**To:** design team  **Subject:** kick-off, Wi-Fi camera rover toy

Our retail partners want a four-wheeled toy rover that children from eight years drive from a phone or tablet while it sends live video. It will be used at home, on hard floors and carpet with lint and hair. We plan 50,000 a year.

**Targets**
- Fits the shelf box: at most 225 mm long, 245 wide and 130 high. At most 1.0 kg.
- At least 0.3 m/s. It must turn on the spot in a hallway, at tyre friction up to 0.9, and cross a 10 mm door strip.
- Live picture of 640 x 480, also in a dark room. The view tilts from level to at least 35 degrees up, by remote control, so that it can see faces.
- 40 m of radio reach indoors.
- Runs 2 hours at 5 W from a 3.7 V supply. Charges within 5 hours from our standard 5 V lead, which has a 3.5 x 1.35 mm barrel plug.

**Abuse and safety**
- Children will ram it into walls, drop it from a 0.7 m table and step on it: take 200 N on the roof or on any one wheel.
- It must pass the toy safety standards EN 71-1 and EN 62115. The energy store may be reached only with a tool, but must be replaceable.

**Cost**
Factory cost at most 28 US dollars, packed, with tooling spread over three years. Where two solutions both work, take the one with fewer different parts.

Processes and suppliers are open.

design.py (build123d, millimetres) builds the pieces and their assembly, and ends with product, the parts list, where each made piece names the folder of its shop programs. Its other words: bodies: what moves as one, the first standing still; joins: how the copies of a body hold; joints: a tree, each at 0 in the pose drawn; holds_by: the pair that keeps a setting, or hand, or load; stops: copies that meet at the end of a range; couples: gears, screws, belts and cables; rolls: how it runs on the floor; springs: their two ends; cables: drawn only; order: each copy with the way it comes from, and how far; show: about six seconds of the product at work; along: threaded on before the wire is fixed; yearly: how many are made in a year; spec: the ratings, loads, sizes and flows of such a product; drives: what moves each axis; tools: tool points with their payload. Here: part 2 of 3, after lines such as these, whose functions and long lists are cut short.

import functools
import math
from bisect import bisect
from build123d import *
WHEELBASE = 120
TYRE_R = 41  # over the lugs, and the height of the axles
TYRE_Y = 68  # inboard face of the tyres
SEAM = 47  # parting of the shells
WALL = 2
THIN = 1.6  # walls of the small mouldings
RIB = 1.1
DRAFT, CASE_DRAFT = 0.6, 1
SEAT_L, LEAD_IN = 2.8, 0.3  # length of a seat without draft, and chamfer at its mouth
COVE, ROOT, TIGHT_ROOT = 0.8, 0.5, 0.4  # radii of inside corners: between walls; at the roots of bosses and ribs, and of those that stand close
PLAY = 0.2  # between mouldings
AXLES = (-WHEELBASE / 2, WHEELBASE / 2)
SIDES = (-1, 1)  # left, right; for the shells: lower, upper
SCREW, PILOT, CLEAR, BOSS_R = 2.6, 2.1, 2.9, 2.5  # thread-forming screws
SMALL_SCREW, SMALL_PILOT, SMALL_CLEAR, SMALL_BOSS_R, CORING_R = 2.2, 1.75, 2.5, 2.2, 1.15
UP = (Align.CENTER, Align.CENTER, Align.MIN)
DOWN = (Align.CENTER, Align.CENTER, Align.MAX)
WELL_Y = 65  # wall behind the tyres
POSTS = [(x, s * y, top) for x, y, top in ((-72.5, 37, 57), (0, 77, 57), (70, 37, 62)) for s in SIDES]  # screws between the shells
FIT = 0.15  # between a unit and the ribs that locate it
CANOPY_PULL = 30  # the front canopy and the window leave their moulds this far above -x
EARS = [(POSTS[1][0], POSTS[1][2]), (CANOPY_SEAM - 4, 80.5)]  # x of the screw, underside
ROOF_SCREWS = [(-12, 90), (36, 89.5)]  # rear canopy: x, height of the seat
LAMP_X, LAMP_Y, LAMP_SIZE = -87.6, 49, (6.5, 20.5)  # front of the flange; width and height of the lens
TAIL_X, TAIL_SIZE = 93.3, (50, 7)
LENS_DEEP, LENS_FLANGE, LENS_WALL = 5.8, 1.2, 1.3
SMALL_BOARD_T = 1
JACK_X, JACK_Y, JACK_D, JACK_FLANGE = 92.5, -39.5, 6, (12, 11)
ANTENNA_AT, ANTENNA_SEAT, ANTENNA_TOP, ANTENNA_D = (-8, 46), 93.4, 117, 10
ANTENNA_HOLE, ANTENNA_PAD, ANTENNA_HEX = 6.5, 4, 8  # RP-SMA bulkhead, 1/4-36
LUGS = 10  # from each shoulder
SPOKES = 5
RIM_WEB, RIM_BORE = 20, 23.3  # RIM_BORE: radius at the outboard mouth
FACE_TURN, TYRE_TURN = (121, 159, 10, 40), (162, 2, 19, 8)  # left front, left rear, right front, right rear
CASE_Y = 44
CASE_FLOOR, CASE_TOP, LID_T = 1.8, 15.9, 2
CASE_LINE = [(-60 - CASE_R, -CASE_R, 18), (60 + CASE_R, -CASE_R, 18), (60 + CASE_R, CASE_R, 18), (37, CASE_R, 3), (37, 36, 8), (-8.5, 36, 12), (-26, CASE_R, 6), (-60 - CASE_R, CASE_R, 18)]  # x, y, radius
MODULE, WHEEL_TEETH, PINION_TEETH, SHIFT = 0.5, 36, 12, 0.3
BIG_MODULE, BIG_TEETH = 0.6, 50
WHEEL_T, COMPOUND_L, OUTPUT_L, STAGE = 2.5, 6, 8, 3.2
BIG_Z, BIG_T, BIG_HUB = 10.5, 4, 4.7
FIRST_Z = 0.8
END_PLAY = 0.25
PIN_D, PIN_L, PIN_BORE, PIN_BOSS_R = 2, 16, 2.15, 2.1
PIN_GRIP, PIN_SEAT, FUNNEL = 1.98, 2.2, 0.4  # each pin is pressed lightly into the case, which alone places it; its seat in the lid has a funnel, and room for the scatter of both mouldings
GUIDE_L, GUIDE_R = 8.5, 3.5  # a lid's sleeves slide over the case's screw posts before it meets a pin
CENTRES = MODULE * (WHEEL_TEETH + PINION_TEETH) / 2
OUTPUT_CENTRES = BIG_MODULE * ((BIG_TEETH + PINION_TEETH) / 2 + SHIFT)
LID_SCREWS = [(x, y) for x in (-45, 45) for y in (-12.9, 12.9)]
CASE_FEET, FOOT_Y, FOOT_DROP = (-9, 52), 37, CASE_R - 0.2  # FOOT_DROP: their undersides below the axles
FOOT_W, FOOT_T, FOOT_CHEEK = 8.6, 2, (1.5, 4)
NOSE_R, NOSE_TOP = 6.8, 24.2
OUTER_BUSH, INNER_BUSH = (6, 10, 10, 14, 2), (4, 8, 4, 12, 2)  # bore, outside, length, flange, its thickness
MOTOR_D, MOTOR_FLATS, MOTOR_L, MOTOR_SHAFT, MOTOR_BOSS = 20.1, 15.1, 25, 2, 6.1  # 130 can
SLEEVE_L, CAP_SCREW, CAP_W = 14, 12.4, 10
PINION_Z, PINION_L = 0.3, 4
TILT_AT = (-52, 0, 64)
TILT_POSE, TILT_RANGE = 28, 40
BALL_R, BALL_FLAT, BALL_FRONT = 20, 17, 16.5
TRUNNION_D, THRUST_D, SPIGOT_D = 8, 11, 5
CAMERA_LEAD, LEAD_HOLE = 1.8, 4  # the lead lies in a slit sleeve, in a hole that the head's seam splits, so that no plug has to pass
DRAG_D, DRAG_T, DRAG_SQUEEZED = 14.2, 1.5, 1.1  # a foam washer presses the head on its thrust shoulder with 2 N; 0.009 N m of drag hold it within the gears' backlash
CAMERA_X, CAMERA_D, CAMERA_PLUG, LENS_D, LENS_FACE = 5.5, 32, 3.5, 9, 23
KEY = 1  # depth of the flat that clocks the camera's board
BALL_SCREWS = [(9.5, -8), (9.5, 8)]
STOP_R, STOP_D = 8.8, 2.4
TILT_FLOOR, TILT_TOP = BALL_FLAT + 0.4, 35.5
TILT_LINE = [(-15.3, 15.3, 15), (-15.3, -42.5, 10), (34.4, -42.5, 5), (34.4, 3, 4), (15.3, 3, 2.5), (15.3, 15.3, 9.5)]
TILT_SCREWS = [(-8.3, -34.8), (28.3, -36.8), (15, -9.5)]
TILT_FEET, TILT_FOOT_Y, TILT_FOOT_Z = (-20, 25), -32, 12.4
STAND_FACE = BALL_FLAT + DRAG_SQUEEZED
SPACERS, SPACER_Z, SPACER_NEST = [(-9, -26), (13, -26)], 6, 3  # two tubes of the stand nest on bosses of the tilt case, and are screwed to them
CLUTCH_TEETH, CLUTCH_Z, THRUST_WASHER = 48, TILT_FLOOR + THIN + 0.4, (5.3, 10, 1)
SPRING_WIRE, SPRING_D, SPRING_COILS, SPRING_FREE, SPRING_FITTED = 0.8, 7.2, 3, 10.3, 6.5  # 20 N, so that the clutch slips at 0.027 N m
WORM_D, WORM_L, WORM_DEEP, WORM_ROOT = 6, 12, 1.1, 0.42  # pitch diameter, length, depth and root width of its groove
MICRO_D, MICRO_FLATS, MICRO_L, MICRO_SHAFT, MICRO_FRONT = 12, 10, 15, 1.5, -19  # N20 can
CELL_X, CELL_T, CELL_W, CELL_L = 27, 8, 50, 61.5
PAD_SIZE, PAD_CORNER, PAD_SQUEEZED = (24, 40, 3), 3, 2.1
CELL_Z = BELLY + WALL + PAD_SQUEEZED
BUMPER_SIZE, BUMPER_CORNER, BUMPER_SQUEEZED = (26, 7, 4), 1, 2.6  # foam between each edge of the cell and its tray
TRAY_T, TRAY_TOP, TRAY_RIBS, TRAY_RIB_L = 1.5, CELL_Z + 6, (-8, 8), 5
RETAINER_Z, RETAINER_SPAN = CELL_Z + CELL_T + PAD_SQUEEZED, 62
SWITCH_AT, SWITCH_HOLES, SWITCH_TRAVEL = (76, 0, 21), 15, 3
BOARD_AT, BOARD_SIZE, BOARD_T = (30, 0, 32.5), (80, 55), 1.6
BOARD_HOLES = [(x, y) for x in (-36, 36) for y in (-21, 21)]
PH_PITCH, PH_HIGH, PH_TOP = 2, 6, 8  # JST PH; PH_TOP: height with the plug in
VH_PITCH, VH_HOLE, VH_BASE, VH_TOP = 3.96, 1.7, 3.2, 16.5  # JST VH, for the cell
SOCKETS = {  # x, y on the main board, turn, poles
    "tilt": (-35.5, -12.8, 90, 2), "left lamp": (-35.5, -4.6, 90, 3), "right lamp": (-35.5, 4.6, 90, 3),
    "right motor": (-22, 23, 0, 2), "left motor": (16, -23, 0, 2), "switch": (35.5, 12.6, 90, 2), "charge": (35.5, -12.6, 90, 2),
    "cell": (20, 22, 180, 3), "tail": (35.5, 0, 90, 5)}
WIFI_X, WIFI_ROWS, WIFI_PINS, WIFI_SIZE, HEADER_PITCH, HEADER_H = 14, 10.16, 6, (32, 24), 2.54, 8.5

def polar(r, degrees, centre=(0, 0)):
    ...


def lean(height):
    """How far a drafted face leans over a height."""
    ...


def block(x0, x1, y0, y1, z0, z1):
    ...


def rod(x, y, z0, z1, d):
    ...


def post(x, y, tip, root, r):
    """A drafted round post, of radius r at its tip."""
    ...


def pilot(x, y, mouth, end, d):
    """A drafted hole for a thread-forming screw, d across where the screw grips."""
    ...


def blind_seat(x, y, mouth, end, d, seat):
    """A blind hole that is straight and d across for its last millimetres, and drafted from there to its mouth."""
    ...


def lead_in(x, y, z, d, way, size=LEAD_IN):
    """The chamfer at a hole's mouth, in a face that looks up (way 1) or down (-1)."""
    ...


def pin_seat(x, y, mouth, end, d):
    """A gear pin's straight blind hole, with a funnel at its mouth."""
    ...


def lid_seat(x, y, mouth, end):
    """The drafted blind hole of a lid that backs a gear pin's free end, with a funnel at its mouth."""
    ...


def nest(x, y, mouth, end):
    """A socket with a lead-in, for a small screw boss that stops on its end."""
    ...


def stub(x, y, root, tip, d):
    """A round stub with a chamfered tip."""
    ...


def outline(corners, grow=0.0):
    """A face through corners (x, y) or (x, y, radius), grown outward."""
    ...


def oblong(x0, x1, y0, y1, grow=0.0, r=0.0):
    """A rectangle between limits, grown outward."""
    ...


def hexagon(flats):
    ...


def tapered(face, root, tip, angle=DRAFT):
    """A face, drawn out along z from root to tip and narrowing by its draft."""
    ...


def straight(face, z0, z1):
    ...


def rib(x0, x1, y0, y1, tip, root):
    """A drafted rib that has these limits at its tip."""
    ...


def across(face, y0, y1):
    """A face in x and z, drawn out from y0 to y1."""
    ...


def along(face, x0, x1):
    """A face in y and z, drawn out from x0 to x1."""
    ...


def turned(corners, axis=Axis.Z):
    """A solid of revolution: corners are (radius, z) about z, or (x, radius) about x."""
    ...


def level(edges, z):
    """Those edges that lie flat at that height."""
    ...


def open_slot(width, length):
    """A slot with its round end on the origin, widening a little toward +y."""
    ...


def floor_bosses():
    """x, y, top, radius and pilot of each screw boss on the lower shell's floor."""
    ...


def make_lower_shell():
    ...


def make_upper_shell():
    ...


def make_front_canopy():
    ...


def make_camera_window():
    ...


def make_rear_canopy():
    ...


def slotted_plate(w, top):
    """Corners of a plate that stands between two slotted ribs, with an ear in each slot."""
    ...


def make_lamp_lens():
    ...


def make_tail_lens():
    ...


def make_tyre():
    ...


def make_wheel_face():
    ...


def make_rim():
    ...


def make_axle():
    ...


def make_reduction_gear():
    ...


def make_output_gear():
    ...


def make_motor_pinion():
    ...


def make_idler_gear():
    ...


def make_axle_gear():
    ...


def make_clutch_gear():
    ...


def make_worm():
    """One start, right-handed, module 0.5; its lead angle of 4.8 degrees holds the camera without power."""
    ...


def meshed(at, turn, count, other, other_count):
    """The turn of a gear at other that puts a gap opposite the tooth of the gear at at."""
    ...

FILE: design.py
# ================================================================== drive
OUTPUT_AT = polar(OUTPUT_CENTRES, 128)
SECOND_AT = polar(CENTRES, 45, OUTPUT_AT)
FIRST_AT = polar(CENTRES, 0, SECOND_AT)
MOTOR_AT = polar(CENTRES, 0, FIRST_AT)
IDLERS = [(k * WHEELBASE / 4, 0) for k in (-1, 0, 1)]
DRIVE_PINS = [  # place, lower end of the pin, lower and upper face of its gear
    (FIRST_AT, -2.6, FIRST_Z, FIRST_Z + COMPOUND_L), (SECOND_AT, -0.8, FIRST_Z + STAGE, FIRST_Z + STAGE + COMPOUND_L),
    (OUTPUT_AT, 0.8, FIRST_Z + 2 * STAGE, FIRST_Z + 2 * STAGE + OUTPUT_L), *[(at, 0.8, BIG_Z, BIG_Z + BIG_HUB) for at in IDLERS]]
CAP_SCREWS = [(MOTOR_AT[0] + s * CAP_SCREW, MOTOR_AT[1]) for s in SIDES]
LID_SEAT = CASE_TOP - THIN  # top of the case's screw posts


def tray(corners, bottom, floor, top):
    """A gear case's floor and its drafted wall."""
    with BuildPart() as part:
        add(tapered(outline(corners), bottom, top, CASE_DRAFT))
        add(tapered(outline(corners, -THIN), top, floor, CASE_DRAFT), mode=Mode.SUBTRACT)
        fillet(level(part.edges(), floor), COVE)
    return part.part


def foot(x, y, root, screw, tip):
    """A foot with two cheeks that stands out along z, with its underside at y and a slot for its screw."""
    w, inner, top = FOOT_W / 2, FOOT_W / 2 - FOOT_CHEEK[0], y + FOOT_T + FOOT_CHEEK[1]
    half = [(w, y), (w, top), (inner, top), (inner, y + FOOT_T)]
    with BuildPart() as part:
        add(tapered(outline([(x + u, v) for u, v in half] + [(x - u, v) for u, v in half[::-1]], lean(screw - root)), root, tip))
        add(across(Pos(x, screw) * Rot(0, 0, 0 if tip > root else 180) * open_slot(CLEAR, 8), y - 1, y + FOOT_T + 1), mode=Mode.SUBTRACT)
    return part.part


def can(d, flats, grow=0.0):
    """A motor can's section, with its flats toward x."""
    with BuildSketch() as sketch:
        Circle(d / 2 + grow)
        Rectangle(flats + 2 * grow, 2 * d, mode=Mode.INTERSECT)
    return sketch.face()


def post_corings():
    """The case's screw posts are cored out from behind."""
    return [post(x, y, LID_SEAT - 10.2, -CASE_FLOOR - 1, CORING_R) for x, y in LID_SCREWS]


def make_gear_case():
    mouth = -CASE_FLOOR - SLEEVE_L
    with BuildPart() as case:
        add(tray(CASE_LINE, -CASE_FLOOR, 0, CASE_TOP))
        add([post(*at, low - END_PLAY / 2, -0.5, PIN_BOSS_R) for at, _, low, _ in DRIVE_PINS] + [post(x, y, LID_SEAT, -0.5, SMALL_BOSS_R) for x, y in LID_SCREWS])
        fillet(case.edges(Select.NEW), ROOT)
        add([post(x, 0, -3, -1, INNER_BUSH[1] / 2 + THIN) for x in AXLES])
        fillet(case.edges(Select.NEW), ROOT)
        add(tapered(Pos(*MOTOR_AT) * can(MOTOR_D, MOTOR_FLATS, THIN), -CASE_FLOOR, mouth))  # sleeve for the motor
        fillet(level(case.edges(Select.LAST), -CASE_FLOOR), ROOT)
        add([post(x, y, mouth, -1, BOSS_R) for x, y in CAP_SCREWS])
        add(rib(CAP_SCREWS[0][0], CAP_SCREWS[1][0], MOTOR_AT[1] - RIB / 2, MOTOR_AT[1] + RIB / 2, mouth + 1, -1))
        add(tapered(Pos(*MOTOR_AT) * can(MOTOR_D, MOTOR_FLATS, PLAY / 2 + lean(SLEEVE_L)), mouth, -CASE_FLOOR), mode=Mode.SUBTRACT)
        fillet(level(case.edges(Select.LAST), -CASE_FLOOR), ROOT)
        add([foot(x, -FOOT_DROP, -1, FOOT_Y - CASE_Y, FOOT_Y - CASE_Y - 3.5) for x in CASE_FEET])
        add([pin_seat(*at, low - END_PLAY / 2, end, PIN_GRIP) for at, end, low, _ in DRIVE_PINS], mode=Mode.SUBTRACT)
        add([cut for x in AXLES for cut in (rod(x, 0, -4, 1, INNER_BUSH[1] - 0.04), lead_in(x, 0, 0, INNER_BUSH[1], 1))], mode=Mode.SUBTRACT)
        add([pilot(x, y, LID_SEAT, LID_SEAT - 8.6, SMALL_PILOT) for x, y in LID_SCREWS] + post_corings(), mode=Mode.SUBTRACT)
        add([pilot(x, y, mouth, end, PILOT) for (x, y), end in zip(CAP_SCREWS, (DRIVE_PINS[0][1] - THIN, -CASE_FLOOR - 0.4))], mode=Mode.SUBTRACT)
        add(rod(*MOTOR_AT, -3, 1, 8), mode=Mode.SUBTRACT)  # the pinion passes
    return case.part


def lid_wells():
    """Wells for the heads of the lid's screws, and a hole that cores out the first pin's long boss."""
    first, end, *_ = DRIVE_PINS[0]
    return [post(x, y, CASE_TOP, NOSE_TOP, SMALL_SCREW + 0.15) for x, y in LID_SCREWS] + [post(*first, end + PIN_L + THIN, NOSE_TOP, CORING_R)]


def make_gear_lid():
    top, wall = CASE_TOP + LID_T, WELL_Y - WALL - CASE_Y - 2 * FIT
    with BuildPart() as lid:
        add(straight(outline(CASE_LINE), CASE_TOP, top))
        add([post(*at, high + END_PLAY / 2, CASE_TOP + 0.5, PIN_BOSS_R) for at, *_, high in DRIVE_PINS] + [post(x, y, LID_SEAT - GUIDE_L, CASE_TOP + 0.5, GUIDE_R) for x, y in LID_SCREWS])
        fillet(lid.edges(Select.NEW), TIGHT_ROOT)
        for x in AXLES:  # each nose fills a slot of the shells, and the ribs beside it bear on the wall when a wheel is pulled
            add(tapered(outline([(x - NOSE_R, -NOSE_R, NOSE_R - 0.1), (x + NOSE_R, -NOSE_R, NOSE_R - 0.1), (x + NOSE_R, NOSE_R, 2), (x - NOSE_R, NOSE_R, 2)]), top, NOSE_TOP))
            fillet(level(lid.edges(Select.LAST), top), COVE)
            add([tapered(oblong(x + s * (NOSE_R + 2), x + s * (NOSE_R + 4), -NOSE_R, NOSE_R, r=0.9), top, wall, 30) for s in SIDES])
            add([blind_seat(x, 0, NOSE_TOP, CASE_TOP, OUTER_BUSH[1] - 0.04, LID_T + SEAT_L), lead_in(x, 0, CASE_TOP, OUTER_BUSH[1], -1)], mode=Mode.SUBTRACT)
        add([lid_seat(*at, high + END_PLAY / 2, end + PIN_L + 0.15) for at, end, _, high in DRIVE_PINS], mode=Mode.SUBTRACT)
        add([hole for x, y in LID_SCREWS for hole in (nest(x, y, LID_SEAT - GUIDE_L, LID_SEAT), rod(x, y, LID_SEAT - 1, top, SMALL_CLEAR))], mode=Mode.SUBTRACT)
        add(lid_wells(), mode=Mode.SUBTRACT)
    return lid.part


def cap_section(grow):
    """The bridge, seen along the cap: its edges lean by 4 degrees, for the mould's halves shut on them."""
    high = MOTOR_L - SLEEVE_L + THIN
    half = [(CAP_W / 2 + grow + (high - z) * math.tan(math.radians(4)), z) for z in (-THIN - 1, high + 1)]
    return outline(half + [(-y, z) for y, z in half[::-1]])


def cap_bridge(inset):
    """The motor cap's bridge, from its feet on z = 0 over the motor's end."""
    high, half = MOTOR_L - SLEEVE_L + THIN - inset, MOTOR_FLATS / 2 + PLAY + THIN - inset
    return tapered(oblong(-half, half, -CAP_W, CAP_W, lean(high + inset)), -inset, high) & along(cap_section(inset), -CAP_W, CAP_W)


def make_motor_cap():
    with BuildPart() as cap:
        add(straight(oblong(-CAP_SCREW - 3, CAP_SCREW + 3, -CAP_W / 2 - 1, CAP_W / 2 + 1, r=3), 0, THIN))
        add(cap_bridge(0))
        add(cap_bridge(THIN), mode=Mode.SUBTRACT)
        Hole((MOTOR_BOSS + PLAY) / 2)
        with Locations((-CAP_SCREW, 0), (CAP_SCREW, 0)):
            Hole(CLEAR / 2)
    return cap.part


# ================================================================== camera head and tilt unit
TILT_GEARS = [polar(MODULE * (CLUTCH_TEETH + PINION_TEETH) / 2, 270)]  # from the clutch gear to the worm
TILT_GEARS += [polar(CENTRES, 285, TILT_GEARS[0])]
TILT_GEARS += [polar(CENTRES, 345, TILT_GEARS[1])]
TILT_PINS = [(at, CLUTCH_Z - (2.4 if k == 0 else 1.2), CLUTCH_Z + k * STAGE, CLUTCH_Z + k * STAGE + COMPOUND_L) for k, at in enumerate(TILT_GEARS)]
WORM_X, WORM_Z = TILT_GEARS[2][0] + MODULE * (WHEEL_TEETH / 2 - SHIFT) + WORM_D / 2, TILT_TOP - MICRO_FLATS / 2
SPRING_Z = CLUTCH_Z + WHEEL_T + THRUST_WASHER[2]
SPIGOT_END = SPRING_Z + SPRING_FITTED


def ball(inset):
    """The camera head's ball, with its two flats and its shallow conical front."""
    front = turned([(inset - BALL_FRONT, 0), (inset - BALL_FRONT + 1.6, BALL_R), (-30, BALL_R), (-30, 0)], Axis.X)
    return (Solid.make_sphere(BALL_R - inset, Plane.YZ) & block(-30, 30, -30, 30, inset - BALL_FLAT, BALL_FLAT - inset)) - front


def head_holes():
    """The holes for the lens and for the lead's sleeve, both on the seam."""
    return [Solid.make_cylinder(d / 2, 30, Plane((way * BALL_R / 2, 0, 0), z_dir=(way, 0, 0))) for way, d in ((-1, LENS_D + 2 * PLAY), (1, LEAD_HOLE))]


def head_half(side):
    """Half of the head, with a groove for the camera's board."""
    a, t, r = PLAY / 2 - CAMERA_X, SMALL_BOARD_T + PLAY, CAMERA_D / 2 + 0.1
    with BuildPart() as room:
        add(ball(THIN))
        add(turned([(a + 1.4, BALL_R), (a + 1.15, r - 1.5), (a + 0.1, r - 1.5), (a, r), (a - t, r), (a - t - 0.1, r - 1.5), (a - t - 1.15, r - 1.5), (a - t - 1.4, BALL_R)], Axis.X), mode=Mode.SUBTRACT)
        add(block(a + 0.5, a - t - 0.5, r - KEY - 0.05, r + 1, -8, 8), mode=Mode.SUBTRACT)  # the flat that clocks the board
    with BuildPart() as half:
        add(ball(0))
        add([room.part, *head_holes()], mode=Mode.SUBTRACT)
        add(block(-30, 30, -30, 30, 0, side * 30), mode=Mode.INTERSECT)
    return half.part


def head_wells():
    return [post(x, y, -3, -BALL_R, SMALL_SCREW + 0.1) for x, y in BALL_SCREWS]


def make_head_left():
    r, tip = SPIGOT_D / 2, SPIGOT_D / 2 - 0.15
    with BuildPart() as bosses:
        add([post(x, y, -1, BALL_R, SMALL_BOSS_R - 0.2) for x, y in BALL_SCREWS])
        add(ball(THIN / 2), mode=Mode.INTERSECT)
    with BuildPart() as half:
        add(head_half(1))
        add(bosses.part)
        add([stub(0, 0, BALL_FLAT - 1, CLUTCH_Z, TRUNNION_D), rod(0, 0, BALL_FLAT - 1, TILT_FLOOR - 0.03, THRUST_D)])  # trunnion, thrust shoulder, and spigot for the clutch
        add(turned([(0, CLUTCH_Z - 1), (r, CLUTCH_Z - 1), (r, CLUTCH_Z + SEAT_L), (tip, SPIGOT_END - LEAD_IN), (tip - LEAD_IN, SPIGOT_END), (0, SPIGOT_END)]))
        add(post(0, 0, CLUTCH_Z - THIN, BALL_FLAT - 3, TRUNNION_D / 2 - THIN), mode=Mode.SUBTRACT)
        add([pilot(0, 0, SPIGOT_END, CLUTCH_Z + 0.3, SMALL_PILOT), *[pilot(x, y, -1, 11, SMALL_PILOT) for x, y in BALL_SCREWS]], mode=Mode.SUBTRACT)
    return half.part


def make_head_right():
    end = -STAND_FACE - WALL - 0.4
    with BuildPart() as bosses:
        add([post(x, y, 0, -BALL_R, SMALL_SCREW + 1.2) for x, y in BALL_SCREWS])
        add(ball(THIN / 2), mode=Mode.INTERSECT)
    with BuildPart() as half:
        add(head_half(-1))
        add(bosses.part)
        add([stub(0, 0, 1 - BALL_FLAT, end, TRUNNION_D), stub(0, -STOP_R, 0.5 - BALL_FLAT, end, STOP_D)])  # trunnion and stop lug
        add([post(0, 0, end + THIN, 3 - BALL_FLAT, TRUNNION_D / 2 - THIN), *head_wells()], mode=Mode.SUBTRACT)
        for x, y in BALL_SCREWS:
            add([rod(x, y, 0, -1, 2 * SMALL_BOSS_R - 0.2), rod(x, y, 0, -4, SMALL_CLEAR)], mode=Mode.SUBTRACT)
    return half.part


def make_tilt_case():
    floor, left = TILT_FLOOR + THIN, WORM_X - MICRO_D / 2 - 0.15
    right, front, back = TILT_LINE[2][0] - 1, MICRO_FRONT - 0.1, MICRO_FRONT + MICRO_L + 0.9
    with BuildPart() as case:
        add(tray(TILT_LINE, TILT_FLOOR, floor, TILT_TOP))
        add(straight(oblong(TILT_FEET[0] - 5, TILT_LINE[0][0] + 1, TILT_FOOT_Y - 2, TILT_FOOT_Y + 8, r=2), TILT_FLOOR, floor))
        add([foot(x, TILT_FOOT_Y, TILT_FLOOR + 0.5, TILT_FOOT_Z, TILT_FOOT_Z - 3.5) for x in TILT_FEET])
        add([post(*TILT_GEARS[0], z, floor - 0.5, PIN_BOSS_R) for z in (CLUTCH_Z - END_PLAY / 2, TILT_FLOOR - 1.2)])
        add([post(*at, low - END_PLAY / 2, floor - 0.5, PIN_BOSS_R) for at, _, low, _ in TILT_PINS[1:]] + [post(x, y, TILT_TOP, floor - 0.5, SMALL_BOSS_R) for x, y in TILT_SCREWS])
        fillet(case.edges(Select.NEW), ROOT)
        add([post(x, y, SPACER_Z, TILT_FLOOR + 0.5, SMALL_BOSS_R) for x, y in SPACERS])
        fillet(case.edges(Select.NEW), ROOT)
        add([pilot(x, y, SPACER_Z, TILT_FLOOR - 0.2, SMALL_PILOT) for x, y in SPACERS], mode=Mode.SUBTRACT)
        top = TILT_TOP - 2  # the motor's pocket
        add(rib(left - RIB, left, front - RIB, MICRO_FRONT + 11, top, floor - 0.5))
        add(rib(left - RIB, right, front - RIB, front, top, floor - 0.5) - across(Pos(WORM_X, WORM_Z) * open_slot(4.2, 8), front - 3, front + 1))
        add(rib(WORM_X - RIB / 2, WORM_X + RIB / 2, back, TILT_LINE[3][1] - 1, top, floor - 0.5))
        add([rib(WORM_X + s * 1.6, WORM_X + s * (1.6 + RIB), front - 0.5, MICRO_FRONT + 12, WORM_Z - MICRO_FLATS / 2, floor - 0.5) for s in SIDES])
        add([across(Pos(WORM_X + s * 4, WORM_Z) * open_slot(1.6, 8), TILT_LINE[3][1] - 3, TILT_LINE[3][1] + 1) for s in SIDES], mode=Mode.SUBTRACT)  # its leads
        add(rod(0, 0, TILT_FLOOR - 1, floor + 1, TRUNNION_D + PLAY), mode=Mode.SUBTRACT)
        add([pin_seat(*at, low - END_PLAY / 2, end, PIN_GRIP) for at, end, low, _ in TILT_PINS], mode=Mode.SUBTRACT)
        add([hole for x, y in TILT_SCREWS for hole in (pilot(x, y, TILT_TOP, TILT_TOP - 8.6, SMALL_PILOT), post(x, y, TILT_TOP - 10, TILT_FLOOR - 1, CORING_R))], mode=Mode.SUBTRACT)
    return case.part


def make_tilt_lid():
    with BuildPart() as lid:
        add(straight(outline(TILT_LINE), TILT_TOP, TILT_TOP + THIN))
        add([post(*at, high + END_PLAY / 2, TILT_TOP + 0.5, PIN_BOSS_R) for at, *_, high in TILT_PINS])
        add([post(x, y, TILT_TOP - GUIDE_L, TILT_TOP + 0.5, GUIDE_R) for x, y in TILT_SCREWS])
        add([lid_seat(*at, high + END_PLAY / 2, end + PIN_L + 0.15) for at, end, _, high in TILT_PINS], mode=Mode.SUBTRACT)
        add([nest(x, y, TILT_TOP - GUIDE_L, TILT_TOP) for x, y in TILT_SCREWS], mode=Mode.SUBTRACT)
        with Locations(*[(x, y, TILT_TOP + THIN) for x, y in TILT_SCREWS]):
            Hole(SMALL_CLEAR / 2)
    return lid.part


def spacer_wells():
    return [post(x, y, SPACER_Z - THIN, -STAND_FACE - WALL - 1, SMALL_SCREW + 0.15) for x, y in SPACERS]


def make_camera_stand():
    (x0, x1), y, back = TILT_FEET, TILT_FOOT_Y, -STAND_FACE - WALL
    with BuildPart() as stand:
        add(straight(outline([(x0 - 5, y - 2, 2), (x1 + 5, y - 2, 2), (x1 + 5, y + 8, 3), (6, 10, 8), (-10, 10, 8), (x0 - 5, y + 8, 3)]), back, -STAND_FACE))
        add([foot(x, y, -STAND_FACE - 0.5, -TILT_FOOT_Z, 3.5 - TILT_FOOT_Z) for x in TILT_FEET])
        for u, v in SPACERS:
            add(post(u, v, SPACER_Z + SPACER_NEST, -STAND_FACE - 0.5, GUIDE_R + 0.1))
            add([nest(u, v, SPACER_Z + SPACER_NEST, SPACER_Z), rod(u, v, 0, SPACER_Z + 1, SMALL_CLEAR)], mode=Mode.SUBTRACT)
        add([*spacer_wells(), rod(0, 0, back, -STAND_FACE, TRUNNION_D + PLAY), lead_in(0, 0, -STAND_FACE, TRUNNION_D + PLAY, 1)], mode=Mode.SUBTRACT)
        with BuildSketch(Plane.XY.offset(-STAND_FACE)):  # the stop lug runs in this slot
            with BuildLine(mode=Mode.PRIVATE):
                path = CenterArc((0, 0), STOP_R, 270 - TILT_RANGE + 0.6, TILT_RANGE - 1.2)
            SlotArc(path, STOP_D + PLAY)
        extrude(amount=WALL, both=True, mode=Mode.SUBTRACT)
    return stand.part


def make_clutch_spring():
    with BuildPart() as spring:
        Cylinder(SPRING_D / 2, SPRING_FITTED, align=UP)
        Hole(SPRING_D / 2 - SPRING_WIRE)
    return spring.part


def make_drag_washer():
    with BuildPart() as ring:
        Cylinder(DRAG_D / 2, DRAG_T, align=UP)
        Hole((TRUNNION_D + PLAY) / 2)
    return ring.part


# ================================================================== cell's seat and boards
def make_cell_pad():
    with BuildPart() as pad:
        with BuildSketch():
            RectangleRounded(*PAD_SIZE[:2], PAD_CORNER)
        extrude(amount=PAD_SIZE[2])
    return pad.part


def make_cell_bumper():
    with BuildPart() as bumper:
        with BuildSketch():
            RectangleRounded(*BUMPER_SIZE[:2], BUMPER_CORNER)
        extrude(amount=BUMPER_SIZE[2])
    return bumper.part


def make_cell_retainer():
    half, wide = RETAINER_SPAN / 2, PAD_SIZE[1] / 2 + 1
    with BuildPart() as retainer:
        quarter = [(half + 4, 4, 3), (PAD_SIZE[0] / 2 + 1, wide, 4)]
        upper = quarter + [(-x, y, r) for x, y, r in quarter[::-1]]
        add(straight(outline(upper + [(-x, -y, r) for x, y, r in upper]), 0, WALL))
        add([rib(-half + 5, half - 5, s * 4, s * (4 + RIB), WALL + 1.5, 1) for s in SIDES])
        with Locations((-half, 0, WALL), (half, 0, WALL)):
            Hole(CLEAR / 2)
    return retainer.part


def board_corners(name):
    """Outlines of the boards that stand in slots."""
    return {"lamp": slotted_plate(LAMP_SIZE[0], 14.5), "tail": slotted_plate(TAIL_SIZE[0], 13)}[name]


def make_lamp_board():
    with BuildPart() as board:
        add(straight(outline(board_corners("lamp")), 0, SMALL_BOARD_T))
    return board.part


def make_tail_board():
    with BuildPart() as board:
        add(straight(outline(board_corners("tail")), 0, SMALL_BOARD_T))
    return board.part


def make_main_board():
    with BuildPart() as board:
        with BuildSketch():
            RectangleRounded(*BOARD_SIZE, 2)
            with Locations(*BOARD_HOLES):
                Circle(CLEAR / 2, mode=Mode.SUBTRACT)
            with Locations(SOCKETS["cell"][:2]), GridLocations(VH_PITCH, 0, 3, 1):
                Circle(VH_HOLE / 2, mode=Mode.SUBTRACT)
        extrude(amount=BOARD_T)
    return board.part


def pan_screw(d, length, head_d, head_h, point):
    with BuildPart() as screw:
        add(turned([(0, -length), (d * (0.1 if point > 1 else 0.38), -length), (d / 2, point - length), (d / 2, 0), (head_d / 2, 0), (head_d / 2, head_h * 0.5), (head_d / 3, head_h), (0, head_h)]))
        with Locations((0, 0, head_h)):
            Box(d, 0.5, head_h, mode=Mode.SUBTRACT)
            Box(0.5, d, head_h, mode=Mode.SUBTRACT)
    return screw.part


def tapping_screw(d, length):
    return pan_screw(d, length, 1.9 * d, 0.83 * d, 0.8 * d)


def make_wheel_screw():
    return pan_screw(2.5, 8, 5, 2.1, 0.3)


def washer(bore, d, t):
    with BuildPart() as ring:
        Cylinder(d / 2, t, align=UP)
        Hole(bore / 2)
    return ring.part


def make_cable_sleeve():
    """A grommet that is slit along one side; its groove lies in the head's wall, which ends at z = 0."""
    bore, neck, flange = CAMERA_LEAD / 2, LEAD_HOLE / 2, LEAD_HOLE / 2 + 1
    with BuildPart() as sleeve:
        add(turned([(bore, 0.9), (flange, 0.9), (flange, -0.1), (neck, -0.1), (neck, -THIN - 0.2), (flange, -THIN - 0.2), (flange, -THIN - 1.2), (bore, -THIN - 1.2)]))
        add(block(-0.1, 0.1, 0, 5, -5, 5), mode=Mode.SUBTRACT)
    return sleeve.part


def make_gear_pin():
    with BuildPart() as pin:
        Cylinder(PIN_D / 2, PIN_L, align=UP)
        chamfer(pin.edges().filter_by(GeomType.CIRCLE), 0.2)
    return pin.part


def bush(bore, d, length, flange, t):
    """A flanged sintered bush; the flange's underside is on z = 0."""
    with BuildPart() as part:
        with Locations((0, 0, t - length)):
            Cylinder(d / 2, length, align=UP)
        Cylinder(flange / 2, t, align=UP)
        Hole(bore / 2, 2 * length)
        rims = part.edges().filter_by(GeomType.CIRCLE).group_by(Axis.Z)
        chamfer(rims[0] + rims[-1], 0.2)
    return part.part


DC_MOTOR_D = 20.1  # can diameter
DC_MOTOR_FLATS = [15.1]  # thickness over the can's flats; none if it is round
DC_MOTOR_BODY = 25  # length of the can and its end cap
DC_MOTOR_CAP = 5  # length of the end cap
DC_MOTOR_TABS = 3  # length of the terminals behind it
DC_MOTOR_SHAFT = 2  # shaft diameter; the knurl that holds the pinion is drawn plain
DC_MOTOR_SHAFT_L = 9  # shaft's end from the front
DC_MOTOR_BOSS = 6.1  # boss round the shaft, diameter
DC_MOTOR_BOSS_H = 1.6  # boss height
DC_MOTOR_SCREWS = []  # threads in the front from the middle, along x; none if it is clamped
DC_MOTOR_THREAD = 0  # their thread
DC_MOTOR_VENTS = []  # cooling windows in the can, height; none if closed


def dc_motor_helper(width, top, length):
    with BuildSketch(Plane.XY.offset(top)) as outline:
        Circle(width / 2)
        for flats in DC_MOTOR_FLATS:
            Rectangle(width + 1, flats + width - DC_MOTOR_D, mode=Mode.INTERSECT)
    return extrude(outline.sketch, -length)


def make_dc_motor_motor():
    top = Align.CENTER, Align.CENTER, Align.MAX
    with BuildPart() as motor:
        add(dc_motor_helper(DC_MOTOR_D, 0, DC_MOTOR_BODY - DC_MOTOR_CAP))
        fillet(motor.faces().sort_by(Axis.Z)[-1].edges(), 0.9)  # the can is drawn from sheet
        add(dc_motor_helper(DC_MOTOR_D - 1, DC_MOTOR_CAP - DC_MOTOR_BODY, DC_MOTOR_CAP))  # plastic end cap
        Cylinder(DC_MOTOR_BOSS / 2, DC_MOTOR_BOSS_H, align=(Align.CENTER, Align.CENTER, Align.MIN))
        Cylinder(DC_MOTOR_SHAFT / 2 + 0.02, 2 * DC_MOTOR_BOSS_H + 2, mode=Mode.SUBTRACT)
        with Locations((0, 0, -DC_MOTOR_BODY)):
            Cylinder(DC_MOTOR_BOSS / 2, DC_MOTOR_TABS / 2, align=top)  # rear bearing
        with Locations((-DC_MOTOR_D * 0.33, 0, -DC_MOTOR_BODY), (DC_MOTOR_D * 0.33, 0, -DC_MOTOR_BODY)):
            Box(0.4, DC_MOTOR_D * 0.1, DC_MOTOR_TABS, align=top)  # terminals
        for x in DC_MOTOR_SCREWS:
            with Locations((x, 0, 0)):
                Cylinder(DC_MOTOR_THREAD / 2, 6, mode=Mode.SUBTRACT)
        for high in DC_MOTOR_VENTS:
            with Locations((0, DC_MOTOR_D / 2, -high), (0, -DC_MOTOR_D / 2, -high)):
                Box(DC_MOTOR_D * 0.35, 4, high, mode=Mode.SUBTRACT)
    return motor.part


def make_dc_motor_shaft():
    with BuildPart() as shaft:
        with Locations((0, 0, -DC_MOTOR_BOSS_H - 0.9)):
            Cylinder(DC_MOTOR_SHAFT / 2, DC_MOTOR_SHAFT_L + DC_MOTOR_BOSS_H + 0.9, align=(Align.CENTER, Align.CENTER, Align.MIN))
        chamfer(shaft.edges().group_by(Axis.Z)[-1], 0.2)
    return shaft.part


def make_motor_capacitor():
    """A ceramic disc whose legs reach from one of the motor's terminals to the other."""
    with BuildPart() as capacitor:
        Cylinder(2.2, 1.6)
        fillet(capacitor.edges().filter_by(GeomType.CIRCLE), 0.6)
        Cylinder(0.25, 2 * (DC_MOTOR_D * 0.33 - 0.2), rotation=(90, 0, 0))
    return capacitor.part


def make_tilt_motor():
    """Its front is on z = 0, its flats face x and its terminals lie along y."""
    with BuildPart() as motor:
        add(straight(can(MICRO_D, MICRO_FLATS), 0, 3 - MICRO_L))
        fillet(motor.faces().sort_by(Axis.Z)[-1].edges(), 0.5)
        add(straight(can(MICRO_D, MICRO_FLATS, -0.3), 3 - MICRO_L, -MICRO_L))
        add([rod(0, 0, 0, 0.8, 4), rod(0, 0, -MICRO_L, -MICRO_L - 0.7, 4)])
        add(rod(0, 0, -2.6, 3, MICRO_SHAFT + 0.04), mode=Mode.SUBTRACT)
        add([block(-0.6, 0.6, s * MICRO_D / 3 - 0.2, s * MICRO_D / 3 + 0.2, -MICRO_L, -MICRO_L - 2) for s in SIDES])
    return motor.part


def make_tilt_motor_shaft():
    with BuildPart() as shaft:
        add(rod(0, 0, -2.5, 10, MICRO_SHAFT))
        chamfer(shaft.edges().group_by(Axis.Z)[-1], 0.2)
    return shaft.part


def make_cell():
    with BuildPart() as cell:
        with Locations((-2.25, 0, 0)):
            Box(CELL_L - 4.5, CELL_W, CELL_T, align=UP)
        fillet(cell.edges().filter_by(Axis.X), 0.3 * CELL_T)
        fillet(cell.faces().sort_by(Axis.X)[0].edges(), 0.12 * CELL_T)
    return cell.part

def make_cell_guard():
    with BuildPart() as guard:
        with Locations((CELL_L / 2 - 2.25, 0, CELL_T / 2)):
            Box(4.5, CELL_W - 1.5, 3.6)
        fillet(guard.faces().sort_by(Axis.X)[-1].edges(), 0.5)
    return guard.part


def make_switch():
    """Its plate lies on z = 0; it slides along y and is drawn switched on."""
    with BuildPart() as switch:
        Box(5.8, SWITCH_HOLES + 4.6, 0.5, align=UP)
        with Locations((0, -SWITCH_HOLES / 2, 0.5), (0, SWITCH_HOLES / 2, 0.5)):
            Hole(1.2)
        Box(5.8, 10.4, 5.5, align=UP)
        Box(3.1, 3 + SWITCH_TRAVEL, 3, align=UP, mode=Mode.SUBTRACT)
        add([block(-0.9, 0.9, y - 0.2, y + 0.2, 5.5, 9) for y in (-3, 0, 3)])
    return switch.part


def make_switch_lever():
    with BuildPart() as lever:
        with Locations((0, SWITCH_TRAVEL / 2, 3)):
            Box(3, 3, 12, align=DOWN)
        chamfer(lever.faces().sort_by(Axis.Z)[0].edges(), 0.3)
    return lever.part


def make_charge_socket():
    """For a 3.5 x 1.35 barrel plug; z points out of the body, from the flange's front."""
    with BuildPart() as socket:
        Box(*JACK_FLANGE, LENS_FLANGE + SMALL_BOARD_T, align=DOWN)
        Box(6.4, 6.4, 7.5, align=DOWN)
        Cylinder(JACK_D / 2, 3.6, align=UP)
        add(rod(0, 0, -5, 4, 3.9) - rod(0, 0, -6, 2.5, 1.3), mode=Mode.SUBTRACT)
        add([block(-0.8, 0.8, s * 2 - 0.2, s * 2 + 0.2, -7.5, -10) for s in SIDES])
    return socket.part


def make_antenna_socket():
    """A right-angle RP-SMA bulkhead socket, 1/4-36; the top of its seat is z = 0."""
    with BuildPart() as socket:
        add([rod(0, 0, -ANTENNA_PAD, 7.5, 6.35), straight(hexagon(ANTENNA_HEX), -ANTENNA_PAD - 2, -ANTENNA_PAD), block(-2.5, 2.5, -2.5, 2.5, -ANTENNA_PAD - 7, -ANTENNA_PAD - 1)])
        add(rod(0, 0, 5.5, 8, 4.6) - rod(0, 0, 5, 7.2, 0.9), mode=Mode.SUBTRACT)
    return socket.part


def make_antenna_nut():
    with BuildPart() as nut:
        add(straight(hexagon(ANTENNA_HEX), 0, 1.8))
        Hole(6.35 / 2)
    return nut.part


def make_antenna_base():
    with BuildPart() as base:
        add(turned([(6.35 / 2, 2), (ANTENNA_D / 2, 2), (ANTENNA_D / 2, 9.5), (3, 9.5), (3, 13), (0, 13), (0, 7.5), (6.35 / 2, 7.5)]))
    return base.part


def make_antenna_stub():
    top = ANTENNA_TOP - ANTENNA_SEAT
    with BuildPart() as stub:
        add(turned([(3.03, 9.55), (ANTENNA_D / 2, 9.55), (ANTENNA_D / 2 - 0.2, top, 1.5), (0, top), (0, 13.05), (3.03, 13.05)]))
    return stub.part


def make_camera():
    """A round camera board with three flats and an M7 lens; it looks along +z from the board's back."""
    with BuildPart() as camera:
        add(straight(can(CAMERA_D, 21), 0, SMALL_BOARD_T))
        add(block(-CAMERA_D, CAMERA_D, CAMERA_D / 2 - KEY, CAMERA_D, -1, 2), mode=Mode.SUBTRACT)
        add([block(-5.5, 5.5, -5.5, 5.5, 0.5, 5), block(CAMERA_PLUG - 1.5, CAMERA_PLUG + 1.5, -3, 3, -2, 0)])
        top = LENS_FACE - CAMERA_X
        add(turned([(0, 1), (LENS_D / 2, 1), (LENS_D / 2, top, 0.5), (3.5, top), (2, top - 1.2), (1, top - 0.9), (0, top - 0.8)]))
    return camera.part


def ph_socket(poles):
    """A JST PH socket, poles along x, with its keying gap toward -y."""
    half = (poles - 1) * PH_PITCH / 2
    with BuildPart() as socket:
        add(block(-half - 1.95, half + 1.95, -1.7, 2.8, 0, PH_HIGH))
        add([block(-half - 1.45, half + 1.45, -1.2, 2.3, 1.5, PH_HIGH), block(-half + 0.4, half - 0.4, -2, 0, 2.5, PH_HIGH)], mode=Mode.SUBTRACT)
    return socket.part


def ph_plug(poles):
    half = (poles - 1) * PH_PITCH / 2
    with BuildPart() as plug:
        add([block(-half - 1.47, half + 1.47, -1.22, 2.32, 1.5, PH_TOP), block(-half + 0.5, half - 0.5, -1.7, 0, 2.6, PH_TOP), block(-half - 1.9, half + 1.9, -1.7, 2.8, PH_TOP - 1, PH_TOP)])
    return plug.part


def vh_posts(side):
    return [block(k * VH_PITCH - side / 2, k * VH_PITCH + side / 2, -side / 2, side / 2, VH_BASE, 10.9) for k in (-1, 0, 1)]


def make_cell_socket():
    """A JST VH socket, three poles along x, with its locking wall toward -y."""
    half = VH_PITCH + 1.95
    with BuildPart() as socket:
        add([block(-half, half, -2, 4.8, 0, VH_BASE), block(1.2 - half, half - 1.2, -3.7, -2, 0, 9.4), *vh_posts(1.14)])
    return socket.part


def make_cell_plug():
    half = VH_PITCH + 1.95
    with BuildPart() as plug:
        add([block(-half, half, -1.9, 4.8, VH_BASE, VH_TOP), block(-2.5, 2.5, -4, -1.9, 10.5, 12), block(-2.5, 2.5, -5.2, -3.8, 5.5, VH_TOP)])  # housing and latch
        add(vh_posts(1.1), mode=Mode.SUBTRACT)
    return plug.part


def header_pins():
    return [(k - (WIFI_PINS - 1) / 2) * HEADER_PITCH for k in range(WIFI_PINS)]


def make_header_socket():
    with BuildPart() as socket:
        Box(WIFI_PINS * HEADER_PITCH, HEADER_PITCH, HEADER_H, align=UP)
        add([block(x - 0.3, x + 0.3, -0.3, 0.3, 2, HEADER_H) for x in header_pins()], mode=Mode.SUBTRACT)
    return socket.part


def make_wifi_module():
    """Board, shield, camera socket and U.FL socket, on two rows of pins; the rows seat on z = 0."""
    (w, d), top = WIFI_SIZE, HEADER_PITCH + 1.2
    with BuildPart() as module:
        add(straight(oblong(-w / 2, w / 2, -d / 2, d / 2, r=1), HEADER_PITCH, top))
        add([block(-9, 10, -8, 8, top, top + 2.2), block(-w / 2, 4 - w / 2, -1, 7, top, top + 3), rod(13, 6, top, top + 2.2, 2.6)])
        for y in (-WIFI_ROWS, WIFI_ROWS):
            add(block(-WIFI_PINS * HEADER_PITCH / 2, WIFI_PINS * HEADER_PITCH / 2, y - 1.27, y + 1.27, 0, HEADER_PITCH))
            add([block(x - 0.32, x + 0.32, y - 0.32, y + 0.32, -6, 0) for x in header_pins()])
    return module.part


# ================================================================== places
def sideways(x, y, z, side):
    """A place whose z points out of that side and whose y points up."""
    return Plane((x, y, z), x_dir=(-side, 0, 0), z_dir=(0, side, 0)).location


def outward(x, way, y):
    """A place on the seam whose z points out of the nose or the tail."""
    return Plane((x, y, SEAM), x_dir=(0, way, 0), z_dir=(way, 0, 0)).location


def spot(place, *point):
    return [round(v, 3) for v in (place * Pos(*point)).position]


FLIP = Rot(180, 0, 0)
DRIVES = [sideways(0, s * CASE_Y, TYRE_R, s) for s in SIDES]
CORNERS = [(s, x) for s in SIDES for x in AXLES]
WHEELS = [sideways(x, s * TYRE_Y, TYRE_R, s) for s, x in CORNERS]
HUBS = [sideways(x, s * CASE_Y, TYRE_R, s) for s, x in CORNERS]
RIM_TURNS = [Rot(0, 0, turn + 180 / SPOKES) for turn in FACE_TURN]
MOTORS = [d * Pos(*MOTOR_AT, -CASE_FLOOR) for d in DRIVES]
TILT = sideways(*TILT_AT, -1)
HEAD = TILT * Rot(0, 0, -TILT_POSE)
LOOK = HEAD * Rot(0, -90, 0)
MICRO = TILT * Plane((WORM_X, MICRO_FRONT, WORM_Z), x_dir=(0, 0, 1), z_dir=(0, -1, 0)).location
LAMPS = [outward(LAMP_X, -1, s * LAMP_Y) for s in SIDES]
TAIL, JACK = outward(TAIL_X, 1, 0), outward(JACK_X, 1, JACK_Y)
BEHIND_LENS = Pos(0, 0, -LENS_FLANGE - SMALL_BOARD_T)
BOARD_TOP = Pos(*BOARD_AT) * Pos(0, 0, BOARD_T)
PLUGS = {name: BOARD_TOP * Pos(x, y) * Rot(0, 0, turn) for name, (x, y, turn, _) in SOCKETS.items()}
WIFI = BOARD_TOP * Pos(WIFI_X, 0, HEADER_H)
CELL = Pos(CELL_X, 0, CELL_Z) * Rot(0, 0, 90)
BUMPERS = [Pos(CELL_X, 0, TRAY_TOP - BUMPER_SIZE[1] / 2) * Rot(0, 0, 90 * k) * Pos(0, (CELL_L, CELL_W)[k % 2] / 2 + BUMPER_SQUEEZED) * Rot(90, 0, 0) for k in range(4)]
ANTENNA = Pos(*ANTENNA_AT, ANTENNA_SEAT)

# Each gear's turn follows from its neighbour's.
IDLER_TURN = meshed((0, 0), 0, BIG_TEETH, IDLERS[2], BIG_TEETH)
AXLE_GEAR_TURN = meshed(IDLERS[2], IDLER_TURN, BIG_TEETH, (AXLES[1], 0), BIG_TEETH)
OUTPUT_TURN = meshed((0, 0), 0, BIG_TEETH, OUTPUT_AT, PINION_TEETH)
SECOND_TURN = meshed(OUTPUT_AT, OUTPUT_TURN, WHEEL_TEETH, SECOND_AT, PINION_TEETH)
FIRST_TURN = meshed(SECOND_AT, SECOND_TURN, WHEEL_TEETH, FIRST_AT, PINION_TEETH)
PINION_TURN = meshed(FIRST_AT, FIRST_TURN, WHEEL_TEETH, MOTOR_AT, PINION_TEETH)
TILT_TURNS = [0.0]
for near, far in ((2, 1), (1, 0)):
    TILT_TURNS.insert(0, meshed(TILT_GEARS[near], TILT_TURNS[0], PINION_TEETH, TILT_GEARS[far], WHEEL_TEETH))
CLUTCH_TURN = meshed(TILT_GEARS[0], TILT_TURNS[0], PINION_TEETH, (0, 0), CLUTCH_TEETH)
WORM_GAP = 1.5  # from the motor's front
WORM_TURN = 90 - 360 * (MICRO_FRONT - WORM_GAP - TILT_GEARS[2][1]) / (math.pi * MODULE)

if __name__ == "__main__":
    tyre, rim, face, axle, axle_gear, idler = make_tyre(), make_rim(), make_wheel_face(), make_axle(), make_axle_gear(), make_idler_gear()
    case, lid, cap, pinion, reduction, output = make_gear_case(), make_gear_lid(), make_motor_cap(), make_motor_pinion(), make_reduction_gear(), make_output_gear()
    lamp_lens, lamp_board, pad, pin, header = make_lamp_lens(), make_lamp_board(), make_cell_pad(), make_gear_pin(), make_header_socket()
    drive_motor, drive_shaft, capacitor = make_dc_motor_motor(), make_dc_motor_shaft(), make_motor_capacitor()
    outer_bush, inner_bush, wheel_screw, wheel_washer = bush(*OUTER_BUSH), bush(*INNER_BUSH), make_wheel_screw(), washer(2.7, 6, 0.5)
    short_screw, roof_screw, long_screw = (tapping_screw(SCREW, length) for length in (8, 10, 12))
    small_screw, switch_screw = tapping_screw(SMALL_SCREW, 9.5), tapping_screw(SMALL_SCREW, 5)
    socket_2, plug_2, two_poles = ph_socket(2), ph_plug(2), [PLUGS[name] for name, row in SOCKETS.items() if row[3] == 2]
    socket_3, plug_3, lamp_plugs = ph_socket(3), ph_plug(3), [PLUGS["left lamp"], PLUGS["right lamp"]]
    bumper, seats = make_cell_bumper(), floor_bosses()
    assembly = Compound(children=[
        Location() * make_lower_shell(),  # Lower shell-1
        Location() * make_upper_shell(),  # Upper shell-1
        Location() * make_front_canopy(),  # Front canopy-1
        Location() * make_camera_window(),  # Camera window-1
        Location() * make_rear_canopy(),  # Rear canopy-1
        *[p * lamp_lens for p in LAMPS],  # Lamp lens
        *[p * BEHIND_LENS * lamp_board for p in LAMPS],  # Lamp board
        TAIL * make_tail_lens(),  # Tail lens-1
        TAIL * BEHIND_LENS * make_tail_board(),  # Tail board-1
        JACK * make_charge_socket(),  # Charge socket-1
        *[Pos(x, y, top - WALL) * FLIP * long_screw for x, y, top in POSTS],  # Body screw
        *[Pos(EARS[1][0], s * POSTS[1][1], EARS[1][1]) * FLIP * short_screw for s in SIDES],  # Canopy screw
        *[Pos(x, 0, z - 3.6) * FLIP * roof_screw for x, z in ROOF_SCREWS],  # Roof screw
        ANTENNA * make_antenna_socket(),  # Antenna socket-1
        ANTENNA * make_antenna_nut(),  # Antenna nut-1
        ANTENNA * make_antenna_base(),  # Antenna base-1
        ANTENNA * make_antenna_stub(),  # Antenna stub-1
        *[p * Rot(0, 0, turn - 90 / LUGS) * tyre for p, turn in zip(WHEELS, TYRE_TURN)],  # Tyre
        *[p * turn * rim for p, turn in zip(WHEELS, RIM_TURNS)],  # Rim
        *[p * turn * face for p, turn in zip(WHEELS, RIM_TURNS)],  # Wheel face
        *[p * Pos(0, 0, RIM_WEB + WALL) * wheel_washer for p in WHEELS],  # Wheel washer
        *[p * Pos(0, 0, RIM_WEB + WALL + 0.5) * wheel_screw for p in WHEELS],  # Wheel screw
        *[p * turn * axle for p, turn in zip(HUBS, RIM_TURNS)],  # Axle
        *[p * Pos(0, 0, BIG_Z) * Rot(0, 0, AXLE_GEAR_TURN) * axle_gear for p in HUBS],  # Axle gear
        *[p * Pos(0, 0, CASE_TOP) * FLIP * outer_bush for p in HUBS],  # Outer bush
        *[p * inner_bush for p in HUBS],  # Inner bush
        *[d * case for d in DRIVES],  # Gear case
        *[d * lid for d in DRIVES],  # Gear lid
        *[d * Pos(*at, end) * pin for d in DRIVES for at, end, *_ in DRIVE_PINS],  # Gear pin
        *[d * Pos(*at, BIG_Z) * Rot(0, 0, IDLER_TURN if at[0] else 0) * idler for d in DRIVES for at in IDLERS],  # Idler gear
        *[d * Pos(*OUTPUT_AT, DRIVE_PINS[2][2]) * Rot(0, 0, OUTPUT_TURN) * output for d in DRIVES],  # Output gear
        *[d * Pos(*at, low) * Rot(0, 0, turn) * reduction for d in DRIVES for (at, _, low, _), turn in zip(DRIVE_PINS, (FIRST_TURN, SECOND_TURN))],  # Reduction gear
        *[d * Pos(*MOTOR_AT, PINION_Z) * Rot(0, 0, PINION_TURN) * pinion for d in DRIVES],  # Motor pinion
        *[m * Rot(0, 0, 90) * drive_motor for m in MOTORS],  # Drive motor
        *[m * drive_shaft for m in MOTORS],  # Drive motor shaft
        *[m * Pos(0, 0, -SLEEVE_L) * FLIP * cap for m in MOTORS],  # Motor cap
        *[m * Pos(0, 0, -MOTOR_L - 2.6) * capacitor for m in MOTORS],  # Motor capacitor
        *[m * Pos(s * CAP_SCREW, 0, -SLEEVE_L - THIN) * FLIP * short_screw for m in MOTORS for s in SIDES],  # Cap screw
        *[d * Pos(x, y, CASE_TOP) * small_screw for d in DRIVES for x, y in LID_SCREWS],  # Case screw
        *[Pos(x, y, z + FOOT_T) * short_screw for x, y, z, *_ in seats[:4]],  # Drive screw
        HEAD * make_head_left(),  # Head left-1
        HEAD * make_head_right(),  # Head right-1
        *[HEAD * Pos(x, y, -3) * FLIP * small_screw for x, y in BALL_SCREWS],  # Head screw
        LOOK * FLIP * Pos(0, 0, BALL_R) * make_cable_sleeve(),  # Cable sleeve-1
        LOOK * Pos(0, 0, CAMERA_X) * make_camera(),  # Camera-1
        TILT * Pos(0, 0, CLUTCH_Z) * Rot(0, 0, CLUTCH_TURN) * make_clutch_gear(),  # Clutch gear-1
        TILT * Pos(0, 0, CLUTCH_Z + WHEEL_T) * washer(*THRUST_WASHER),  # Thrust washer-1
        TILT * Pos(0, 0, SPRING_Z) * make_clutch_spring(),  # Clutch spring-1
        TILT * Pos(0, 0, SPIGOT_END) * washer(2.7, 8, 0.8),  # Clutch washer-1
        TILT * Pos(0, 0, SPIGOT_END + 0.8) * small_screw,  # Clutch screw-1
        TILT * make_tilt_case(),  # Tilt case-1
        TILT * make_tilt_lid(),  # Tilt lid-1
        TILT * make_camera_stand(),  # Camera stand-1
        TILT * Pos(0, 0, -STAND_FACE) * make_drag_washer(),  # Drag washer-1
        *[TILT * Pos(x, y, SPACER_Z - THIN) * FLIP * small_screw for x, y in SPACERS],  # Spacer screw
        *[TILT * Pos(*at, end) * pin for at, end, *_ in TILT_PINS],  # Gear pin
        *[TILT * Pos(*at, high) * Rot(0, 0, turn) * FLIP * reduction for (at, *_, high), turn in zip(TILT_PINS, TILT_TURNS)],  # Reduction gear
        MICRO * make_tilt_motor(),  # Tilt motor-1
        MICRO * make_tilt_motor_shaft(),  # Tilt motor shaft-1
        MICRO * Pos(0, 0, WORM_GAP) * Rot(0, 0, WORM_TURN) * make_worm(),  # Worm-1
        *[TILT * Pos(x, y, TILT_TOP + THIN) * small_screw for x, y in TILT_SCREWS],  # Tilt lid screw
        *[Pos(x, y, z + FOOT_T) * short_screw for x, y, z, *_ in seats[4:8]],  # Stand screw
        Pos(CELL_X, 0, CELL_Z - PAD_SQUEEZED) * pad,  # Cell pad-1
        Pos(CELL_X, 0, RETAINER_Z - PAD_SIZE[2]) * pad,  # Cell pad-2
        *[p * bumper for p in BUMPERS],  # Cell bumper
        CELL * make_cell(),  # Cell-1
        CELL * make_cell_guard(),  # Cell guard-1
        Pos(CELL_X, 0, RETAINER_Z) * make_cell_retainer(),  # Cell retainer-1
        *[Pos(x, y, z + WALL) * short_screw for x, y, z, *_ in seats[12:14]],  # Retainer screw
        Pos(*SWITCH_AT) * make_switch(),  # Power switch-1
        Pos(*SWITCH_AT) * make_switch_lever(),  # Switch lever-1
        *[Pos(x, y, z + 0.5) * switch_screw for x, y, z, *_ in seats[14:]],  # Switch screw
        Pos(*BOARD_AT) * make_main_board(),  # Main board-1
        *[Pos(x, y, z + BOARD_T) * short_screw for x, y, z, *_ in seats[8:12]],  # Board screw
        *[BOARD_TOP * Pos(WIFI_X, s * WIFI_ROWS) * header for s in SIDES],  # Header socket
        WIFI * make_wifi_module(),  # Wifi module-1
        *[p * socket_2 for p in two_poles],  # Two pole socket
        *[p * plug_2 for p in two_poles],  # Two pole plug
        *[p * socket_3 for p in lamp_plugs],  # Lamp socket
        *[p * plug_3 for p in lamp_plugs],  # Lamp plug
        PLUGS["cell"] * make_cell_socket(),  # Cell socket-1
        PLUGS["cell"] * make_cell_plug(),  # Cell plug-1
        PLUGS["tail"] * ph_socket(5),  # Tail socket-1
        PLUGS["tail"] * ph_plug(5),  # Tail plug-1
    ])


# ================================================================== the product
LAMP_PADS = [(k * 2.2, 12.9) for k in (-1, 0, 1)]  # wire holes of the small boards
LAMP_LEADS = ("red", "black", "blue")  # supply, red lamp, infrared lamps
TAIL_PADS = [((k - 2) * PH_PITCH, -10.5) for k in range(5)]
X, Y, Z = [1, 0, 0], [0, 1, 0], [0, 0, 1]


def minus(way):
    return [-v for v in way]


def copies(name, *numbers):
    return [f"{name}-{n}" for n in numbers]


def made(name, material, finish):
    return {name: {"folder": name.lower().replace(" ", "_"), "material": material, "finish": finish}}


def bought(name, what, material, finish, grams, **more):
    return {name: {"bought": what, "material": material, "finish": finish, "grams": grams, **more}}


def wire(d, colour, start, way, through, end, end_way):
    """A lead from start to end, by way of points; a point that names no body is on the chassis."""
    points = [p if isinstance(p[0], str) else ("chassis", p) for p in (start, *through, end)]
    at = [Vector(*p) for _, p in points]
    ways = [way, *[[round(v, 3) for v in ((b - m).normalized() + (m - a).normalized()).normalized()] for a, m, b in zip(at, at[1:], at[2:])], end_way]
    return {"d": d, "finish": f"{colour} plastic", "through": [[body, list(p), w] for (body, p), w in zip(points, ways)]}


def harness(plug, d, starts, way, through, spread, colours=("red", "black")):
    """Leads from terminals to the poles of a plug, lying side by side on their way."""
    leads, (pitch, top) = [], (VH_PITCH, VH_TOP) if plug == "cell" else (PH_PITCH, PH_TOP)
    for k, (start, colour) in enumerate(zip(starts, colours)):
        off = k - (len(starts) - 1) / 2
        points = [p[k] if isinstance(p, dict) else [a + b * off * (d + 0.1) for a, b in zip(p, spread)] for p in through]
        leads.append(wire(d, colour, start, way, points, spot(PLUGS[plug], off * pitch, 0, top), minus(Z)))
    return leads


def in_head(*point):
    return ("camera", spot(HEAD, *point))


def motor_tabs(place, d, length):
    return [spot(place, 0, s * d * 0.33, -length) for s in SIDES]


def put(names, way, travel=30):
    return {"put": names, "from": way, "travel": travel}


def drive(i):
    """Bodies, joints, meshes, joins and steps of assembly of the left (0) or the right (1) drive."""
    side, d, n = ("left", "right")[i], DRIVES[i], i + 1
    out, hubs = [0, SIDES[i], 0], (2 * i + 1, 2 * i + 2)
    idlers = copies("Idler gear", *range(3 * i + 1, 3 * i + 4))[:: -SIDES[i]]
    first, second = copies("Reduction gear", *hubs)
    pins, case, lid = copies("Gear pin", *range(6 * i + 1, 6 * i + 7)), f"Gear case-{n}", f"Gear lid-{n}"
    wheel = lambda k: [f"{p}-{k}" for p in ("Axle gear", "Axle", "Rim", "Tyre", "Wheel face", "Wheel washer", "Wheel screw")]
    ahead = SIDES[i] * WHEELBASE / 4
    train = [  # name, place, copies, the gear that it follows, ratio
        ("front wheel", (2 * ahead, 0), wheel(hubs[0]), None, 0), ("front idler", (ahead, 0), idlers[:1], 0, -1), ("centre gear", (0, 0), idlers[1:2], 1, -1),
        ("rear idler", (-ahead, 0), idlers[2:], 2, -1), ("rear wheel", (-2 * ahead, 0), wheel(hubs[1]), 3, -1),
        ("output gear", OUTPUT_AT, [f"Output gear-{n}"], 2, -BIG_TEETH / PINION_TEETH), ("second gear", SECOND_AT, [second], 5, -WHEEL_TEETH / PINION_TEETH),
        ("first gear", FIRST_AT, [first], 6, -WHEEL_TEETH / PINION_TEETH), ("rotor", MOTOR_AT, [f"Motor pinion-{n}", f"Drive motor shaft-{n}"], 7, -WHEEL_TEETH / PINION_TEETH)]
    return {
        "bodies": {f"{side} {row[0]}": row[2] for row in train},
        "joints": [{"name": f"{side} {row[0]}", "type": "hinge", "on": "chassis", "moves": f"{side} {row[0]}", "at": spot(d, *row[1], 0), "axis": minus(Y)} for row in train],
        "couples": [{"follows": f"{side} {name}", "drive": f"{side} {train[k][0]}", "ratio": ratio, "between": [parts[0], train[k][2][0]]} for name, _, parts, k, ratio in train[1:]],
        "joins": [[f"Motor pinion-{n}", f"Drive motor shaft-{n}", "press"], [f"Motor capacitor-{n}", f"Drive motor-{n}", "solder"]] + [
            [pin, case, "press"] for pin in pins] + [
            join for k in hubs for join in ([f"Inner bush-{k}", case, "press"], [f"Outer bush-{k}", lid, "press"], [f"Axle gear-{k}", f"Axle-{k}", "press"],
                                            [f"Tyre-{k}", f"Rim-{k}", "press"], [f"Wheel face-{k}", f"Rim-{k}", "snap"])],
        "order": [
            {"group": f"{side} lid", "steps": [{"put": [lid]}, put(copies("Outer bush", *hubs), minus(out))]},
            {"group": f"{side} motor", "steps": [{"put": [f"Drive motor-{n}", f"Drive motor shaft-{n}"]}, put([f"Motor pinion-{n}"], out)]},
            {"group": f"{side} drive", "steps": [
                {"put": [case]}, put(copies("Inner bush", *hubs), out), put([f"@{side} motor"], minus(out)), put([f"Motor cap-{n}"], minus(out)),
                put(copies("Cap screw", *hubs), minus(out)), put([f"Motor capacitor-{n}"], minus(out)), put(pins, out), *[put([gear], out) for gear in (first, second, f"Output gear-{n}", *idlers)],
                put(copies("Axle gear", *hubs), out), put([f"@{side} lid"], out), put(copies("Case screw", *range(4 * i + 1, 4 * i + 5)), out), put(copies("Axle", *hubs), out, 50)]},
            put([f"@{side} drive"], Z, 60), put(copies("Drive screw", *hubs), Z, 60)],
        "wheels": [step for k in hubs for step in (
            {"group": f"wheel {k}", "steps": [{"put": [f"Rim-{k}"]}, put([f"Tyre-{k}"], out, 45)]},
            put([f"@wheel {k}"], out), put([f"Wheel washer-{k}"], out), put([f"Wheel screw-{k}"], out), put([f"Wheel face-{k}"], out))]}


LEFT, RIGHT = drive(0), drive(1)
AHEAD = [round(v, 4) for v in Plane(LOOK).z_dir]
PULL = [-round(math.cos(math.radians(CANOPY_PULL)), 4), 0, round(math.sin(math.radians(CANOPY_PULL)), 4)]
TILT_WHEELS, TILT_SHAFTS = copies("Reduction gear", 5, 6, 7), copies("Gear pin", 13, 14, 15)
CLUTCH = ["Clutch gear-1", "Thrust washer-1", "Clutch spring-1", "Clutch washer-1", "Clutch screw-1"]
TILT_NAMES = ["tilt third gear", "tilt second gear", "tilt first gear"]
SOCKET_COPIES = [*copies("Two pole socket", *range(1, 6)), *copies("Lamp socket", 1, 2), "Cell socket-1", "Tail socket-1"]
